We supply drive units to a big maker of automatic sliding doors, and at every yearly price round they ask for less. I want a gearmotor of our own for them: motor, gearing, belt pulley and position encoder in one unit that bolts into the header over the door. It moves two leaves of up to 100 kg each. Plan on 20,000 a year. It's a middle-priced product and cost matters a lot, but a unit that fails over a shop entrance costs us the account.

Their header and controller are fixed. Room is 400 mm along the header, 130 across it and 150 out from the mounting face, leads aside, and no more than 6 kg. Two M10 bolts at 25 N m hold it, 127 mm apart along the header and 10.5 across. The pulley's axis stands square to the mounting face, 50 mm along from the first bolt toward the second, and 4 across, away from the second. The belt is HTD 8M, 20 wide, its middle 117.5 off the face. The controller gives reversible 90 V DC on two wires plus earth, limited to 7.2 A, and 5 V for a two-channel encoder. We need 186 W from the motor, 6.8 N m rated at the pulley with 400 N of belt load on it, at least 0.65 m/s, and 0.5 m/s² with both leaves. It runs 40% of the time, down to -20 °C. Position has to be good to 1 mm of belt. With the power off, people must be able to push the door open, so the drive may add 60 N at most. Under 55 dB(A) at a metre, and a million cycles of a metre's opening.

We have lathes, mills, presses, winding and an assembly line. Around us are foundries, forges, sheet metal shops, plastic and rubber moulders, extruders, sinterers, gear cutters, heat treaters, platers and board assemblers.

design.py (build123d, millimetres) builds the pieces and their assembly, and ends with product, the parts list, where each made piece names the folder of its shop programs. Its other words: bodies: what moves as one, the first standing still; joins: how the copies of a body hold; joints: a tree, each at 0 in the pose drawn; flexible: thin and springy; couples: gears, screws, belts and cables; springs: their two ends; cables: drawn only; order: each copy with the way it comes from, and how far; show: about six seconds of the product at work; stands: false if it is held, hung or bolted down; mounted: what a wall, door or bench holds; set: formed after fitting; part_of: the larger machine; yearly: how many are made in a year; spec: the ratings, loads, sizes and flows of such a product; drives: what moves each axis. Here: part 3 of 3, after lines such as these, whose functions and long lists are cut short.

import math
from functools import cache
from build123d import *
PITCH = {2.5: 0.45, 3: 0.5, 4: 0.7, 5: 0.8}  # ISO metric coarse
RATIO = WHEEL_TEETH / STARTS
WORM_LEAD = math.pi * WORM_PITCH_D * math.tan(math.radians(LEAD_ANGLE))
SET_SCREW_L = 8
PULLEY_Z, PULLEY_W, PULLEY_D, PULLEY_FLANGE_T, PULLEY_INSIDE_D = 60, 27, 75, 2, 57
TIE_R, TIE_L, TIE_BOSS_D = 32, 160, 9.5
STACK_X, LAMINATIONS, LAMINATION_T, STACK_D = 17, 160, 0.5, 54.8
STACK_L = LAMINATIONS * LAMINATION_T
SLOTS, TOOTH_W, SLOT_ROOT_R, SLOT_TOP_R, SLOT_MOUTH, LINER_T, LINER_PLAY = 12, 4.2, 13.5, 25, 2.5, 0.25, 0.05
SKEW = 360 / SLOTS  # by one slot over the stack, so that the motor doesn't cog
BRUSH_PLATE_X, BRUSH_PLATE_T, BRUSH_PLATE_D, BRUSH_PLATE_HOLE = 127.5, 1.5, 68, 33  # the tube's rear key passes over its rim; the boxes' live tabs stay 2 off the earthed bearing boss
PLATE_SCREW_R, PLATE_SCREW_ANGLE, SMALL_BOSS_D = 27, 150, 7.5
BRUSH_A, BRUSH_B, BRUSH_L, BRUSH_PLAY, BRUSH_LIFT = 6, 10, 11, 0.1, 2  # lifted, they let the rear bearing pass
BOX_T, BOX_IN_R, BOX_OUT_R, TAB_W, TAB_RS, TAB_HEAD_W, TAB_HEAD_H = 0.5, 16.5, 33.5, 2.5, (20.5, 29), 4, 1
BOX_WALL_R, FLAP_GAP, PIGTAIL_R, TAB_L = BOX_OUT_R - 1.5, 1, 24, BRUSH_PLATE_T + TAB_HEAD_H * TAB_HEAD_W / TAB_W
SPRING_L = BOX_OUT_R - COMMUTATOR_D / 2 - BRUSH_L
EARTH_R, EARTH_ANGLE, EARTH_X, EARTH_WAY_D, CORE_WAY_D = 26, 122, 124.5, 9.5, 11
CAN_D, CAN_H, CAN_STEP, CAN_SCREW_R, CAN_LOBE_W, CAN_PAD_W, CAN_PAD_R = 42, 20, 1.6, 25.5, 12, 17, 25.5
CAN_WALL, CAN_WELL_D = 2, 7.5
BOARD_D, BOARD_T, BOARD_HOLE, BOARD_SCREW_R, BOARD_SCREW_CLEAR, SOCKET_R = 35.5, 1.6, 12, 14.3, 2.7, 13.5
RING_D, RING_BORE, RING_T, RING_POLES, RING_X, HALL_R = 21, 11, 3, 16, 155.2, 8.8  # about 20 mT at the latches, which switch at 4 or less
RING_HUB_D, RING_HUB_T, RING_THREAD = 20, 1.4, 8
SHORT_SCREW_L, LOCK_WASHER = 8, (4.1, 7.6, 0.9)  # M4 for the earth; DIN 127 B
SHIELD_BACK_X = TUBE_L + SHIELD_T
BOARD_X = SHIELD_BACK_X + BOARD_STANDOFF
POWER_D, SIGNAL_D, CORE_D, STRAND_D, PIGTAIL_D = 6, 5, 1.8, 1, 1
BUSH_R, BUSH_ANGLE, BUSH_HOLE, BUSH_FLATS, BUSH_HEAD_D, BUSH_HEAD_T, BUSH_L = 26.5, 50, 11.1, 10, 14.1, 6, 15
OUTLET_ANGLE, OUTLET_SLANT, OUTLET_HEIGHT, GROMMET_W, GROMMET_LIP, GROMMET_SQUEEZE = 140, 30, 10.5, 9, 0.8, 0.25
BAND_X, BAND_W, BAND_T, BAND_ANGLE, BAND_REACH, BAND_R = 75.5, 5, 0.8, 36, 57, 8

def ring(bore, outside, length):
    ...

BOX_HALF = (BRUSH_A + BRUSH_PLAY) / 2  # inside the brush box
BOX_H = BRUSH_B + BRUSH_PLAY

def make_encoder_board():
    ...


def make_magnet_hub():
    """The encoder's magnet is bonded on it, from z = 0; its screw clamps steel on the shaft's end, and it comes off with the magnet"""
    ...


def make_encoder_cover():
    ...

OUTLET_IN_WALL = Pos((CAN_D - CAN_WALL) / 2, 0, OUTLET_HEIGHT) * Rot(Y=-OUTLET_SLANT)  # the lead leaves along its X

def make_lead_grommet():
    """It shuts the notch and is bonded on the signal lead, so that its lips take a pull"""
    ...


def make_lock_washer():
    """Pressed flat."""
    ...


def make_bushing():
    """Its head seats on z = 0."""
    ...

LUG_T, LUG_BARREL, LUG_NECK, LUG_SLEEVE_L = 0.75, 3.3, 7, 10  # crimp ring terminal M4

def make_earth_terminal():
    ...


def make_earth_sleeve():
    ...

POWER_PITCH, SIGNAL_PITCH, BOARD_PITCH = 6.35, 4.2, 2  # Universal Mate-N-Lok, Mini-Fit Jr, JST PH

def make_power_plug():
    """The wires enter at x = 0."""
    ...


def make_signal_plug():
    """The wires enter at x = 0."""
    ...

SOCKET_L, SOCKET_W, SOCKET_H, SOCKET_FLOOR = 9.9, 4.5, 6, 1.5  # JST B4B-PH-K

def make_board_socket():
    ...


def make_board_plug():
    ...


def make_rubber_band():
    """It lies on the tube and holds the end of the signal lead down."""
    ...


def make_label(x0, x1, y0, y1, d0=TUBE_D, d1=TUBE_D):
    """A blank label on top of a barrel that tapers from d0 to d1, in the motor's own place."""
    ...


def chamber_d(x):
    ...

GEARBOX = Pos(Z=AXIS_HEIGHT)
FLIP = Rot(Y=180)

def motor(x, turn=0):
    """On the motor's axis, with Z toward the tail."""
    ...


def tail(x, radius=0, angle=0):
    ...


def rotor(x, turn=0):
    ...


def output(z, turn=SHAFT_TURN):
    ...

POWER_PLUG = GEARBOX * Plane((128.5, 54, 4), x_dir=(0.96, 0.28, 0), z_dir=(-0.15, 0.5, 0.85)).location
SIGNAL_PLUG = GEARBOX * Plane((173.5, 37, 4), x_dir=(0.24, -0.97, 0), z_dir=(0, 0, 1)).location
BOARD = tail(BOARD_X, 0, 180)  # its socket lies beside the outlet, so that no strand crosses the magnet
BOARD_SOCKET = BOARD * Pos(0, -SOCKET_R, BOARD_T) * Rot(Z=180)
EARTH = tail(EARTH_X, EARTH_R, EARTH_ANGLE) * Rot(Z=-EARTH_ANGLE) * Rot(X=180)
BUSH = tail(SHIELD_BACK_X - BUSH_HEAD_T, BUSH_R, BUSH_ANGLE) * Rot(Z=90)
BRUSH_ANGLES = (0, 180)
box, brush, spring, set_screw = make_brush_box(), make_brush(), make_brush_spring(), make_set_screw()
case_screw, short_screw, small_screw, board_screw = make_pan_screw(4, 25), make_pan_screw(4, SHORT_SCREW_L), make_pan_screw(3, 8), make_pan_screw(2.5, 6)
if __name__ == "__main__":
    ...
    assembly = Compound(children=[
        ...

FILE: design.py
        *[tail(BRUSH_PLATE_X - BOX_H / 2, BOX_OUT_R - SPRING_L, angle) * Rot(Y=90) * spring for angle in BRUSH_ANGLES],  # Brush spring
        *[tail(BRUSH_PLATE_X, PLATE_SCREW_R, PLATE_SCREW_ANGLE + angle) * FLIP * small_screw for angle in (0, 180)],  # Small screw
        *[tail(SHIELD_BACK_X + CAN_WALL, CAN_SCREW_R, angle) * small_screw for angle in (0, 180)],  # Small screw
        EARTH * make_earth_terminal(),  # Earth terminal-1
        EARTH * make_earth_sleeve(),  # Earth terminal sleeve-1
        EARTH * Pos(Z=LUG_T) * make_lock_washer(),  # Earth washer-1
        EARTH * Pos(Z=LUG_T + LOCK_WASHER[2]) * short_screw,  # Short screw-1
        BUSH * make_bushing(),  # Strain relief bushing-1
        BOARD * make_encoder_board(),  # Encoder board-1
        *[tail(BOARD_X + BOARD_T, BOARD_SCREW_R, angle) * board_screw for angle in (0, 180)],  # Board screw
        BOARD_SOCKET * make_board_socket(),  # Board socket-1
        BOARD_SOCKET * Pos(Z=SOCKET_FLOOR) * make_board_plug(),  # Board plug-1
        rotor(RING_X) * ring(RING_BORE, RING_D, RING_T),  # Encoder magnet-1
        rotor(RING_X) * make_magnet_hub(),  # Magnet hub-1
        rotor(RING_X + RING_T + RING_HUB_T) * small_screw,  # Small screw-5
        tail(SHIELD_BACK_X) * make_encoder_cover(),  # Encoder cover-1
        tail(SHIELD_BACK_X, 0, OUTLET_ANGLE) * make_lead_grommet(),  # Lead grommet-1
        POWER_PLUG * make_power_plug(),  # Power plug-1
        SIGNAL_PLUG * make_signal_plug(),  # Encoder plug-1
        motor(BAND_X) * make_rubber_band(),  # Rubber band-1
        GEARBOX * make_label(44.5, 73, -17.5, 3),  # Rating label-1
        GEARBOX * make_label(42.5, 70.5, 4.5, 15.5),  # Part number label-1
        GEARBOX * make_label(-66, -24, -13.5, -3.5, chamber_d(-66), chamber_d(-24)),  # Serial label-1
    ])


# ---------------------------------------------------------------- leads


def spot(place, *offset):
    return (place * Pos(*offset)).position if offset else place.position


def way(place, *direction):
    return spot(place, *direction) - place.position


def around(x, angle, radius):
    """A point by its angle about the motor's axis, from +Y toward +Z."""
    return spot(motor(x, angle), radius)


def inside(x, angle, radius):
    return spot(tail(x, radius, angle))


def beside(x, y, z):
    return spot(GEARBOX, x, y, z)


def curve(points, start, end):
    return Edge.make_spline(points, tangents=[Vector(start).normalized(), Vector(end).normalized()], scale=False)


def bent(d, *corners):
    """Straight runs with bends of 3.3 diameters' radius."""
    return FilletPolyline(*corners, radius=3.3 * d).wire()


def cable(d, finish, path):
    steps = math.ceil(path.length / (2.5 * d))
    return {"d": d, "finish": finish, "through": [["frame", [round(v, 2) for v in path @ (k / steps)], [round(v, 3) for v in path % (k / steps)]] for k in range(steps + 1)]}


def at_end(path, u, v):
    """A place in the section where a jacket ends."""
    return spot(Plane(path @ 1, x_dir=(path % 1).cross(Vector(UP)), z_dir=path % 1).location, u, v, 0)


TO_TAIL, TO_NOSE, UP, DOWN = (1, 0, 0), (-1, 0, 0), (0, 0, 1), (0, 0, -1)
OUTLET = tail(SHIELD_BACK_X, 0, OUTLET_ANGLE) * OUTLET_IN_WALL
JACKET_X, STRAND_X = SHIELD_BACK_X - BUSH_L, SHIELD_BACK_X + CAN_H - CAN_WALL - 0.7
BOX_ROOF_X, BOX_SIDE = BRUSH_PLATE_X - BOX_H - BOX_T, BOX_HALF + BOX_T
# Both leads are wrapped round the tube for storage: x, angle, radius
POWER_WRAP = [
    (159, 32, 28), (164.5, 12, 35), (164.5, -12, 42.5), (162, -45, 43), (155, -82, 42.5), (146, -115, 43.5), (134, -152, 43.5), (116, 171, 43.5), (99, 137, 44), (92, 97, 43.5),
    (87, 53, 43.5), (85, 9, 45), (81, -37, 44.5), (78, -78, 44), (68, -124, 43.5), (56, -172, 43.5), (50, 146, 43.5), (50, 107, 43.5), (55, 69, 44), (63, 43, 47.5), (69, 30, 51.5)]
SIGNAL_WRAP = [
    (163.5, 121, 30.5), (166, 95, 36), (171.5, 55, 24.5), (181.5, -46, 7), (178, -72, 31), (167, -83, 44), (149, -95, 51), (123, -130, 46.5), (98, -163, 49), (86, 164, 47),
    (77, 112, 43.5), (72, 76, 43), (68, 33, 43), (66, -5, 45), (70, -50, 44.5), (77, -88, 51.5), (78, -136, 46.5), (72, 178, 44.5), (52, 152, 49.5), (42, 130, 52.5),
    (47, 112, 54.5), (60, 86, 52), (73, 49, 50), (83, 28, 55.5), (100, 15, 57), (122, -4, 55), (146, -10, 54)]
power_lead = Wire([
    Edge.make_line(inside(JACKET_X, BUSH_ANGLE, BUSH_R), inside(SHIELD_BACK_X, BUSH_ANGLE, BUSH_R)),
    curve([inside(SHIELD_BACK_X, BUSH_ANGLE, BUSH_R), *[around(*mark) for mark in POWER_WRAP]], TO_TAIL, (0.5, 0.65, -0.55))])
signal_lead = Wire([
    Edge.make_line(spot(OUTLET, -1, 0, 0), spot(OUTLET, CAN_WALL, 0, 0)),
    curve([spot(OUTLET, CAN_WALL, 0, 0), *[around(*mark) for mark in SIGNAL_WRAP]], way(OUTLET, 1, 0, 0), (1, -0.08, -0.2))])

# Supplies; the controller has a case of its own, and the leads end at its two keyed plugs.
#   90 V DC from the controller's PWM bridge, 3.1 A rated, limited to 7.2 A: power plug 1 and 2, white and black cores of 0.75 mm2,
#     brush boxes, pigtails, brushes, commutator, winding.
#   Protective earth: power plug 3, green core, ring terminal on a screw of its own in the rear shield.
#   5 V DC, 15 mA from the controller: encoder plug 1 and 2, red and black strands, board socket; channels A and B return on 3 and 4, white and blue.
#   The cores are soldered to the boxes. The fuse, and the guard against a long stall, are the controller's.
#   There is no brake: the bridge brakes the motor. The mode switch and the break-out switch open the bridge's supply, and the door then slides by hand.
cables = [cable(POWER_D, "black rubber", power_lead), cable(SIGNAL_D, "#d9d2bc plastic", signal_lead)]
for k, (colour, u, v) in enumerate((("#1f7a6e plastic", 1, 0.6), ("black plastic", 0, -1.2), ("white plastic", -1, 0.6))):
    cavity = spot(POWER_PLUG, 0, (k - 1) * POWER_PITCH, 0)
    run = [at_end(power_lead, u, v), beside(86, 49.5 - 1.1 * u, 15 - v), beside(107, 46 - 2 * u, 9.5 - v), cavity, cavity + way(POWER_PLUG, 4.8, 0, 0)]
    cables.append(cable(CORE_D, colour, curve(run, power_lead % 1, way(POWER_PLUG, 1, 0, 0))))
for colour, angle, radius, x, ends in (
    ("black plastic", BUSH_ANGLE - 2.6, BUSH_R, BOX_ROOF_X + 4, [spot(tail(BOX_ROOF_X + 4), BUSH_R, BOX_SIDE, 0)]),
    ("white plastic", BUSH_ANGLE + 1.3, BUSH_R - 1.1, BOX_ROOF_X + 1, [inside(BOX_ROOF_X + 1, 100, 25),
    inside(BOX_ROOF_X + 1, 150, 28), spot(tail(BOX_ROOF_X + 1), -BUSH_R, BOX_SIDE, 0)]),
    ("#1f7a6e plastic", BUSH_ANGLE + 1.3, BUSH_R + 1, EARTH_X - LUG_BARREL / 2, [spot(EARTH, LUG_NECK + 2, 0, LUG_BARREL / 2)]),
):
    cables.append(cable(CORE_D, colour, bent(CORE_D, inside(JACKET_X, angle, radius), inside(x, angle, radius), *ends)))
for angle in BRUSH_ANGLES:
    loop = [(BOX_ROOF_X + BOX_T, PIGTAIL_R), (BOX_ROOF_X - 5.5, PIGTAIL_R), (BOX_ROOF_X - 5.5, BOX_OUT_R - 2.5), (BOX_ROOF_X, BOX_OUT_R - 2.5)]
    cables.append(cable(PIGTAIL_D, "copper", bent(PIGTAIL_D, *[inside(x, angle, radius) for x, radius in loop])))
for k, colour in enumerate(("#b02018 plastic", "black plastic", "white plastic", "#3060b0 plastic")):
    side, u, v = (k - 1.5) * 1.1, k // 2 - 0.5, k % 2 - 0.5
    bend, over = spot(OUTLET, -8, side, 0), STRAND_X - 0.55 * (3 - k)
    pin = [spot(BOARD_SOCKET, (k - 1.5) * BOARD_PITCH, 0, z) for z in (over - BOARD_X - BOARD_T, SOCKET_FLOOR + SOCKET_H - 1.8)]
    cables.append(cable(STRAND_D, colour, bent(STRAND_D, spot(OUTLET, -1, side, 0), bend, Vector(over, bend.Y, bend.Z), *pin)))
    cavity = spot(SIGNAL_PLUG, 0, u * SIGNAL_PITCH, v * SIGNAL_PITCH)
    run = [at_end(signal_lead, -1.3 * u, -1.3 * v), beside(165 + u, 50 + u, -6 + 1.5 * v), cavity, cavity + way(SIGNAL_PLUG, 3.8, 0, 0)]
    cables.append(cable(STRAND_D, colour, curve(run, signal_lead % 1, way(SIGNAL_PLUG, 1, 0, 0))))

# ---------------------------------------------------------------- product


def copies(name, count, first=1):
    return [f"{name}-{k}" for k in range(first, first + count)]


def put(names, heading=None, travel=None, **more):
    step = {"put": [names] if isinstance(names, str) else names, **more}
    return {**step, "from": list(heading), "travel": travel} if heading else step


def bearing(name, k=1):
    return [f"Bearing {name} inner ring-{k}", f"Bearing {name} outer ring-{k}"]


def cast(folder):
    return {"folder": folder, "material": "aluminium A380", "finish": "cast aluminium"}


STACK, LINERS, WEDGES = copies("Lamination", LAMINATIONS), copies("Slot liner", SLOTS), copies("Slot wedge", SLOTS)
DOWN_THE_SLOTS = {"lead": 360 * STACK_L / SKEW, "at": spot(motor(0))}
BRUSH_WAYS = [way(tail(0, 0, angle), 1, 0, 0) for angle in BRUSH_ANGLES]
SET_SCREW_WAY, PIN_WAY = way(rotor(0), 0, 1, 0), way(output(0), 1, 0, 0)

# 1.72 mWb a pole gives 0.41 V s and 0.41 N m an ampere; the warm winding has 6.6 ohms. The rating is for a door's duty, running 40% of the time.
# The seals take about 0.2 N m at the pulley. The belt gets at least 190 N at 0.71 m/s: enough to speed two leaves of 100 kg up by 0.6 m/s2. The mesh gives 74% at a friction of 0.08, and more when run in.
MOTOR_TORQUE, MOTOR_RPM, MESH_EFFICIENCY, CURRENT_LIMIT = 1.20, 1570, 0.74, 2.3  # N m at 3.1 A; the limit is a multiple of that
RATED = round(MOTOR_TORQUE * RATIO * MESH_EFFICIENCY, 1)
COMMUTATOR = "commutator 30 x 15 x 20, 24 hook bars on phenolic resin"
EARTH_LUG = "crimp ring terminal M4, red, 0.5-1.5 mm2"

product = {
    "name": "Automatic door gearmotor",
    "yearly": 20000,
    "pieces": {
        "Gear housing": cast("gear_housing"),
        "Wheel cover": cast("wheel_cover"),
        "Bearing retainer": cast("bearing_retainer"),
        "Clamp plate": {"folder": "clamp_plate", "material": "structural steel S355", "finish": "zinc steel"},
        "Front plate": cast("front_plate"),
        "Rear shield": cast("rear_shield"),
        "Motor tube": {"folder": "motor_tube", "material": "mild steel S235", "finish": "black paint"},
        "Magnet spacer": {"folder": "magnet_spacer", "material": "PBT-GF30 V0", "finish": "white plastic"},
        "Armature shaft": {"folder": "armature_shaft", "material": "steel C45", "finish": "steel"},
        "Lamination": {"folder": "lamination", "material": "electrical steel M400-50A", "finish": "steel"},
        "End insulator": {"folder": "end_insulator", "material": "PBT-GF30 V0", "finish": "white plastic"},
        "Brush plate": {"folder": "brush_plate", "material": "PBT-GF30 V0", "finish": "#8a6a3a plastic"},
        "Brush box": {"folder": "brush_box", "material": "brass C260", "finish": "brass", "set": True},
        "Brush spring": {"folder": "brush_spring", "material": "stainless steel 304", "finish": "stainless steel"},
        "Coupling hub": {"folder": "coupling_hub", "material": "sintered steel", "finish": "steel"},
        "Spider": {"folder": "spider", "material": "TPU", "finish": "#d8a820 plastic"},
        "Worm shaft": {"folder": "worm_shaft", "material": "case-hardening steel 16MnCr5", "finish": "steel"},
        "Worm wheel": {"folder": "worm_wheel", "material": "phosphor bronze", "finish": "bronze"},
        "Output shaft": {"folder": "output_shaft", "material": "steel C45", "finish": "steel"},
        "Pulley": {"folder": "pulley", "material": "PA6-GF30", "finish": "black plastic"},
        "Pulley hub": {"folder": "pulley_hub", "material": "sintered steel", "finish": "blackened steel"},
        "Pulley flange": {"folder": "pulley_flange", "material": "PA6-GF30", "finish": "black plastic"},
        "Encoder cover": {"folder": "encoder_cover", "material": "PC-ABS V0", "finish": "black plastic"},
        "Lead grommet": {"folder": "lead_grommet", "material": "rubber EPDM", "finish": "black rubber"},
        "Encoder board": {"folder": "encoder_board", "material": "FR4", "finish": "green plastic"},
        "Magnet hub": {"folder": "magnet_hub", "material": "free-cutting steel 11SMnPb30", "finish": "blackened steel"},
        "Field magnet": {"bought": "ferrite arc magnet Y30H-2, R35 x R28 x 90, 120 degrees", "material": "ferrite magnet", "finish": "dark grey", "grams": 201},
        "Armature winding": {"bought": "enamelled copper wire 0.475, class F, wound as 24 coils of 31 turns: motor 90 V 186 W",
            "material": "copper", "finish": "copper", "grams": 355},
        "Slot liner": {"bought": "aramid paper slot liner 0.25 x 83", "material": "aramid paper", "finish": "#e6dcc0 plastic", "grams": 0.55, "flexible": True},
        "Slot wedge": {"bought": "aramid board slot wedge 0.5 x 6.4 x 83", "material": "aramid paper", "finish": "#d8c890 plastic", "grams": 0.28, "flexible": True},
        "Commutator hub": {"bought": COMMUTATOR, "material": "bakelite", "finish": "#3a2a20 plastic", "grams": 11},
        "Commutator bars": {"bought": COMMUTATOR, "material": "copper", "finish": "copper", "grams": 38},
        "Carbon brush": {"bought": "carbon brush 6 x 10 x 11 with pigtail and parking hole, 7 A", "material": "carbon graphite", "finish": "black", "grams": 1.2},
        "Encoder magnet": {"bought": "bonded ferrite encoder ring magnet 21 x 11 x 3, 16 poles on its face", "material": "ferrite magnet", "finish": "dark grey", "grams": 2.8},
        **{f"Bearing {name} {part} ring": {"bought": f"BEARING {name}"} for name in ("6201", "6002", "698", "6003") for part in ("inner", "outer")},
        **{f"Bearing 6904 {part} ring": {"bought": "deep groove ball bearing 6904, 20 x 37 x 9", "material": "bearing steel 100Cr6", "finish": "bright steel", "grams": grams}
           for part, grams in (("inner", 11), ("outer", 25))},
        "Wave washer": {"bought": "wave spring washer for bearing 6201, 31.6 x 26.4 x 0.4, 50 N",
            "material": "spring steel", "finish": "bright steel", "grams": 0.744, "flexible": True},
        "Worm seal": {"bought": "rotary shaft seal 12 x 22 x 7, type A, nbr", "material": "rubber", "finish": "black rubber", "grams": 4.1},
        "Output seal": {"bought": "rotary shaft seal 20 x 30 x 7, type A, nbr", "material": "rubber", "finish": "black rubber", "grams": 6},
        "Cover O-ring": {"bought": "ORING 56x2"},
        "Retainer O-ring": {"bought": "ORING 29x1.5"},
        "Worm circlip": {"bought": "shaft circlip DIN 471 15 x 1, groove 14.3 x 1.1", "material": "spring steel", "finish": "blackened spring steel", "grams": 0.718},
        "Wheel circlip": {"bought": "shaft circlip DIN 471 20 x 1.2, groove 19 x 1.3", "material": "spring steel", "finish": "blackened spring steel", "grams": 1.308},
        "Wheel shim": {"bought": "shim ring 20 x 28 x 1, steel, DIN 988", "material": "steel strip, cold rolled", "finish": "steel", "grams": 2.368},
        "Worm shim": {"bought": "shim ring 15 x 21 x 0.5, steel, DIN 988", "material": "steel strip, cold rolled", "finish": "steel", "grams": 0.666},
        "Cover shim": {"bought": "shim ring 27 x 37 x 0.5, steel, DIN 988", "material": "steel strip, cold rolled", "finish": "steel", "grams": 1.97},
        "Wheel key": {"bought": "parallel key DIN6885 A 6 x 6 x 20, steel C45", "material": "steel C45", "finish": "bright steel", "grams": 5.25},
        "Pulley pin": {"bought": "slotted spring pin ISO 8752 5 x 28, heavy duty, 17.54 kN", "material": "spring steel", "finish": "oiled spring steel", "grams": 2.567},
        "Case screw": {"bought": "ISO7045 M4x25", "finish": "zinc steel"},
        "Tie bolt": {"bought": f"through bolt M5 x {TIE_L}, pan head with cross recess, steel 4.8", "material": "steel", "finish": "zinc steel", "grams": 26,
                     "threads": [{"male": True, "d": 5, "pitch": PITCH[5], "from": [0, 0, 25 - TIE_L], "to": [0, 0, -TIE_L]}]},
        "Retainer screw": {"bought": "ISO7380 M4x10"},
        "Set screw": {"bought": f"ISO4026 M4x{SET_SCREW_L}"},
        "Small screw": {"bought": "ISO7045 M3x8", "finish": "zinc steel"},
        "Board screw": {"bought": "ISO7045 M2.5x6", "finish": "zinc steel"},
        "Short screw": {"bought": f"ISO7045 M4x{SHORT_SCREW_L}", "finish": "zinc steel"},
        "Earth washer": {"bought": "spring lock washer M4, DIN 127 B, 4.1 x 7.6 x 0.9", "material": "zinc steel", "finish": "zinc steel", "grams": 0.186},
        "Earth terminal": {"bought": EARTH_LUG, "material": "copper, tinned", "finish": "tin", "grams": 0.56},
        "Earth terminal sleeve": {"bought": EARTH_LUG, "material": "pvc", "finish": "red plastic", "grams": 0.08},
        "Strain relief bushing": {"bought": "strain relief bushing, hole 11.1 x 10, round cord 6", "material": "pa6", "finish": "black plastic", "grams": 1.17},
        "Board socket": {"bought": "JST PH header B4B-PH-K, 4 ways, keyed, 2 A", "material": "PA66", "finish": "white plastic", "grams": 0.3},
        "Board plug": {"bought": "JST PH plug PHR-4 with crimp contacts, 4 ways, keyed, 2 A", "material": "PA66", "finish": "white plastic", "grams": 0.3},
        "Power plug": {"bought": "Universal Mate-N-Lok plug with crimp contacts, 3 ways, keyed, 15 A, for the 90 V supply",
            "material": "PA66", "finish": "white plastic", "grams": 5},
        "Encoder plug": {"bought": "Mini-Fit Jr plug with crimp contacts, 4 ways, keyed, 9 A", "material": "PA66", "finish": "#e8e6da plastic", "grams": 2},
        "Rubber band": {"bought": "rubber band 5 x 0.8", "material": "rubber NR", "finish": "#cfc6ae plastic", "grams": 1.1},
        "Rating label": {"bought": "self-adhesive polyester label 28 x 21", "material": "PET", "finish": "#c8c8c8 plastic", "grams": 0.08},
        "Part number label": {"bought": "self-adhesive polyester label 28 x 11", "material": "PET", "finish": "white plastic", "grams": 0.04},
        "Serial label": {"bought": "self-adhesive polyester label 42 x 10", "material": "PET", "finish": "#c8c8c8 plastic", "grams": 0.06},
    },
    "bodies": {
        "frame": ["Gear housing-1"],
        "armature": [
            "Armature shaft-1", *STACK, *LINERS, *WEDGES, *copies("End insulator", 2), "Armature winding-1", "Commutator hub-1",
            "Commutator bars-1", "Encoder magnet-1", "Magnet hub-1", "Small screw-5", *copies("Coupling hub", 2), *copies("Set screw", 2),
            "Spider-1", "Worm shaft-1", "Worm shim-1", "Worm circlip-1", "Bearing 698 inner ring-1", "Bearing 6002 inner ring-1", *copies("Bearing 6201 inner ring", 2)],
        "output": ["Output shaft-1", "Worm wheel-1", "Wheel key-1", "Wheel shim-1", "Wheel circlip-1",
            "Bearing 6003 inner ring-1", "Bearing 6904 inner ring-1", "Pulley hub-1", "Pulley-1", "Pulley flange-1", "Pulley pin-1"],
    },
    "joins": [
        *[[name, "Armature shaft-1", "press"] for name in (*STACK, *copies("End insulator", 2), "Commutator hub-1", *copies("Bearing 6201 inner ring", 2))],
        *[[name, "Armature winding-1", "glue"] for name in (*LINERS, *WEDGES, *copies("End insulator", 2))],  # the varnish bonds them
        ["Armature winding-1", "Commutator bars-1", "weld"],  # fused under the hooks
        ["Encoder magnet-1", "Magnet hub-1", "glue"],
        # Medium thread locker on the screws that turn, and on those that take the worm's reversing thrust
        ["Small screw-5", "Armature shaft-1", "glue"],
        *[[f"Set screw-{k}", f"Coupling hub-{k}", "glue"] for k in (1, 2)],
        *[[name, "Gear housing-1", "glue"] for name in copies("Retainer screw", 3)],
        *[[name, "Motor tube-1", "glue"] for name in ("Magnet spacer-1", *copies("Field magnet", 2), "Rating label-1", "Part number label-1")],
        ["Serial label-1", "Gear housing-1", "glue"],
        ["Rubber band-1", "Motor tube-1", "tie"],
        *[[name, "Brush plate-1", "stake"] for name in copies("Brush box", 2)],
        ["Strain relief bushing-1", "Rear shield-1", "snap"],
        ["Board socket-1", "Encoder board-1", "solder"],
        ["Board plug-1", "Board socket-1", "press"],
        *[["Spider-1", name, "press"] for name in copies("Coupling hub", 2)],
        *[[name, "Worm shaft-1", "press"] for name in ("Bearing 698 inner ring-1", "Bearing 6002 inner ring-1")],
        ["Worm circlip-1", "Worm shaft-1", "snap"],
        ["Worm seal-1", "Bearing retainer-1", "press"],
        *[[name, "Output shaft-1", "press"] for name in ("Bearing 6003 inner ring-1", "Bearing 6904 inner ring-1", "Pulley pin-1")],
        ["Wheel circlip-1", "Output shaft-1", "snap"],
        ["Output seal-1", "Wheel cover-1", "press"],
        ["Pulley-1", "Pulley hub-1", "overmould"],
        ["Pulley flange-1", "Pulley-1", "weld"],  # ultrasonic, on a shear joint
    ],
    "joints": [
        {"name": "pulley", "type": "hinge", "on": "frame", "moves": "output", "at": spot(output(0)), "axis": UP},
        {"name": "rotor", "type": "hinge", "on": "frame", "moves": "armature", "at": spot(motor(0)), "axis": TO_TAIL},
    ],
    "couples": [{"follows": "rotor", "drive": "pulley", "ratio": -RATIO, "between": ["Worm shaft-1", "Worm wheel-1"]}],
    "drives": [{"joint": "pulley", "by": ["Field magnet-1", "Armature winding-1"], "rated": RATED,
        "peak": round(RATED * CURRENT_LIMIT), "speed": round(6 * MOTOR_RPM / RATIO), "brake": False}],
    "springs": [
        {"copy": f"Brush spring-{k + 1}", "from": ["frame", inside(BRUSH_PLATE_X - BOX_H / 2, angle, BOX_OUT_R)],
            "to": ["frame", inside(BRUSH_PLATE_X - BOX_H / 2, angle, BOX_OUT_R - SPRING_L)]}
        for k, angle in enumerate(BRUSH_ANGLES)],
    "cables": cables,
    "order": [
        {"group": "armature", "steps": [
            put("Armature shaft-1"),
            # A fixture's skewed keys, in the slots' mouths, line the laminations up and clock the commutator. They are pressed on as one pack
            *[put(name, TO_NOSE, 130) for name in reversed(STACK)],
            put("End insulator-1", TO_NOSE, 45), put("End insulator-2", TO_TAIL, 65), put(LINERS, TO_TAIL, 150, **DOWN_THE_SLOTS),
            put(["Commutator hub-1", "Commutator bars-1"], TO_TAIL, 55),
            put("Armature winding-1", in_place="wound"), put(WEDGES, TO_TAIL, 150, **DOWN_THE_SLOTS),
            # After varnishing, the commutator is skimmed on the journals and the armature is balanced to G6.3
            put(bearing(6201), TO_NOSE, 35), put(bearing(6201, 2), TO_TAIL, 30)]},
        {"group": "brush gear", "steps": [
            put("Brush plate-1"), put(copies("Brush box", 2), TO_NOSE, 10),
            *[put(f"{name}-{k + 1}", -heading, travel) for k, heading in enumerate(BRUSH_WAYS) for name, travel in (("Brush spring", 20), ("Carbon brush", 12))]]},
        {"group": "field", "steps": [put("Motor tube-1"), put("Magnet spacer-1", TO_NOSE, 20), put(copies("Field magnet", 2), TO_TAIL, 135)]},  # magnetised in the keyed tube
        {"group": "magnet wheel", "steps": [put("Magnet hub-1"), put("Encoder magnet-1", TO_NOSE, 10)]},
        {"group": "encoder", "steps": [put("Encoder board-1"), put("Board socket-1", TO_TAIL, 10)]},
        {"group": "encoder cap", "steps": [put("Encoder cover-1"), put("Lead grommet-1", TO_NOSE, 20)]},
        {"group": "motor", "steps": [
            put("Rear shield-1"), put("Strain relief bushing-1", TO_TAIL, 15),
            put("@brush gear", TO_NOSE, 15), put(copies("Small screw", 2), TO_NOSE, 20),
            put(["Earth terminal-1", "Earth terminal sleeve-1"], TO_NOSE, 15), put("Earth washer-1", TO_NOSE, 15), put("Short screw-1", TO_NOSE, 20),
            put("Wave washer-1", TO_NOSE, 35),
            # The brushes wait on their parking pins, which are drawn out sideways once the armature is in
            put("@armature", TO_NOSE, 50, aside={f"Carbon brush-{k + 1}": list(BRUSH_LIFT * heading) for k, heading in enumerate(BRUSH_WAYS)}),
            put("@field", TO_NOSE, 175), put("Front plate-1", TO_NOSE, 35), put(copies("Tie bolt", 2), TO_TAIL, 175),
            put("@encoder", TO_TAIL, 15), put(copies("Board screw", 2), TO_TAIL, 15), put("Board plug-1", TO_TAIL, 10),
            put("@magnet wheel", TO_TAIL, 10), put("Small screw-5", TO_TAIL, 15),
            put("@encoder cap", TO_TAIL, 25), put(copies("Small screw", 2, 3), TO_TAIL, 30),
            put("Coupling hub-2", TO_NOSE, 15), put("Set screw-2", SET_SCREW_WAY, 12), put("Spider-1", TO_NOSE, 15)]},
        {"group": "retainer", "steps": [put("Bearing retainer-1"), put("Worm seal-1", TO_NOSE, 15), put("Retainer O-ring-1", TO_NOSE, 10)]},
        {"group": "worm", "steps": [
            put("Worm shaft-1"), put(bearing(698), TO_NOSE, 15), put(bearing(6002), TO_TAIL, 35), put("Worm shim-1", TO_TAIL, 25), put("Worm circlip-1", TO_TAIL, 25),
            put("@retainer", TO_TAIL, 25), put("Coupling hub-1", TO_TAIL, 15), put("Set screw-1", SET_SCREW_WAY, 12)]},
        {"group": "wheel", "steps": [
            put("Output shaft-1"), put("Wheel key-1", PIN_WAY, 10), put("Worm wheel-1", DOWN, 55), put("Wheel shim-1", DOWN, 35), put("Wheel circlip-1", DOWN, 35),
            put(bearing(6003), DOWN, 15), put(bearing(6904), UP, 65)]},
        {"group": "cover", "steps": [put("Wheel cover-1"), put("Output seal-1", DOWN, 25), put("Cover shim-1", DOWN, 15), put("Cover O-ring-1", DOWN, 15)]},
        {"group": "belt pulley", "steps": [put("Pulley hub-1"), put("Pulley-1", UP, 30), put("Pulley flange-1", DOWN, 10)]},
        put("Gear housing-1"), put("@wheel", UP, 85),
        put("@cover", UP, 65), put(copies("Case screw", 3), UP, 30),  # 40 g of semi-fluid grease go in first, and are not drawn
        put("@worm", TO_TAIL, 165, lead=WORM_LEAD, at=spot(motor(0))),  # it is screwed through the wheel's throat
        put("Clamp plate-1", TO_TAIL, 50), put(copies("Retainer screw", 3), TO_TAIL, 65),
        # The output shaft is turned until the jaws drop in; the motor seats by hand before its screws go in
        put("@motor", TO_TAIL, 35), put(copies("Case screw", 4, 4), TO_TAIL, 30),
        put("@belt pulley", UP, 35), put("Pulley pin-1", PIN_WAY, 55),
        put(["Rating label-1", "Part number label-1", "Serial label-1"], UP, 20),
        put("Rubber band-1", in_place="tied"),
        put(["Power plug-1", "Encoder plug-1"], UP, 50),  # the leads come with their plugs, and go in with bushing and grommet
    ],
    "show": [
        {"move": {"pulley": 720}, "seconds": 2}, {"move": {"pulley": 780}, "seconds": 0.6}, {"move": {"pulley": 780}, "seconds": 0.5}, {"move": {"pulley": 0}, "seconds": 3}],
    "stands": False,
    "mounted": ["Gear housing-1"],
    "part_of": "automatic sliding door operator",
    "spec": {
        "grams": 5000,
        "volts": 90,
        "watts": 280,
        "loads": [{"on": "Pulley-1", "newtons": 400, "way": list(TO_TAIL), "at": spot(output(PULLEY_Z + PULLEY_W / 2))}, {"joint": "pulley", "newton_metres": RATED}],
    },
}
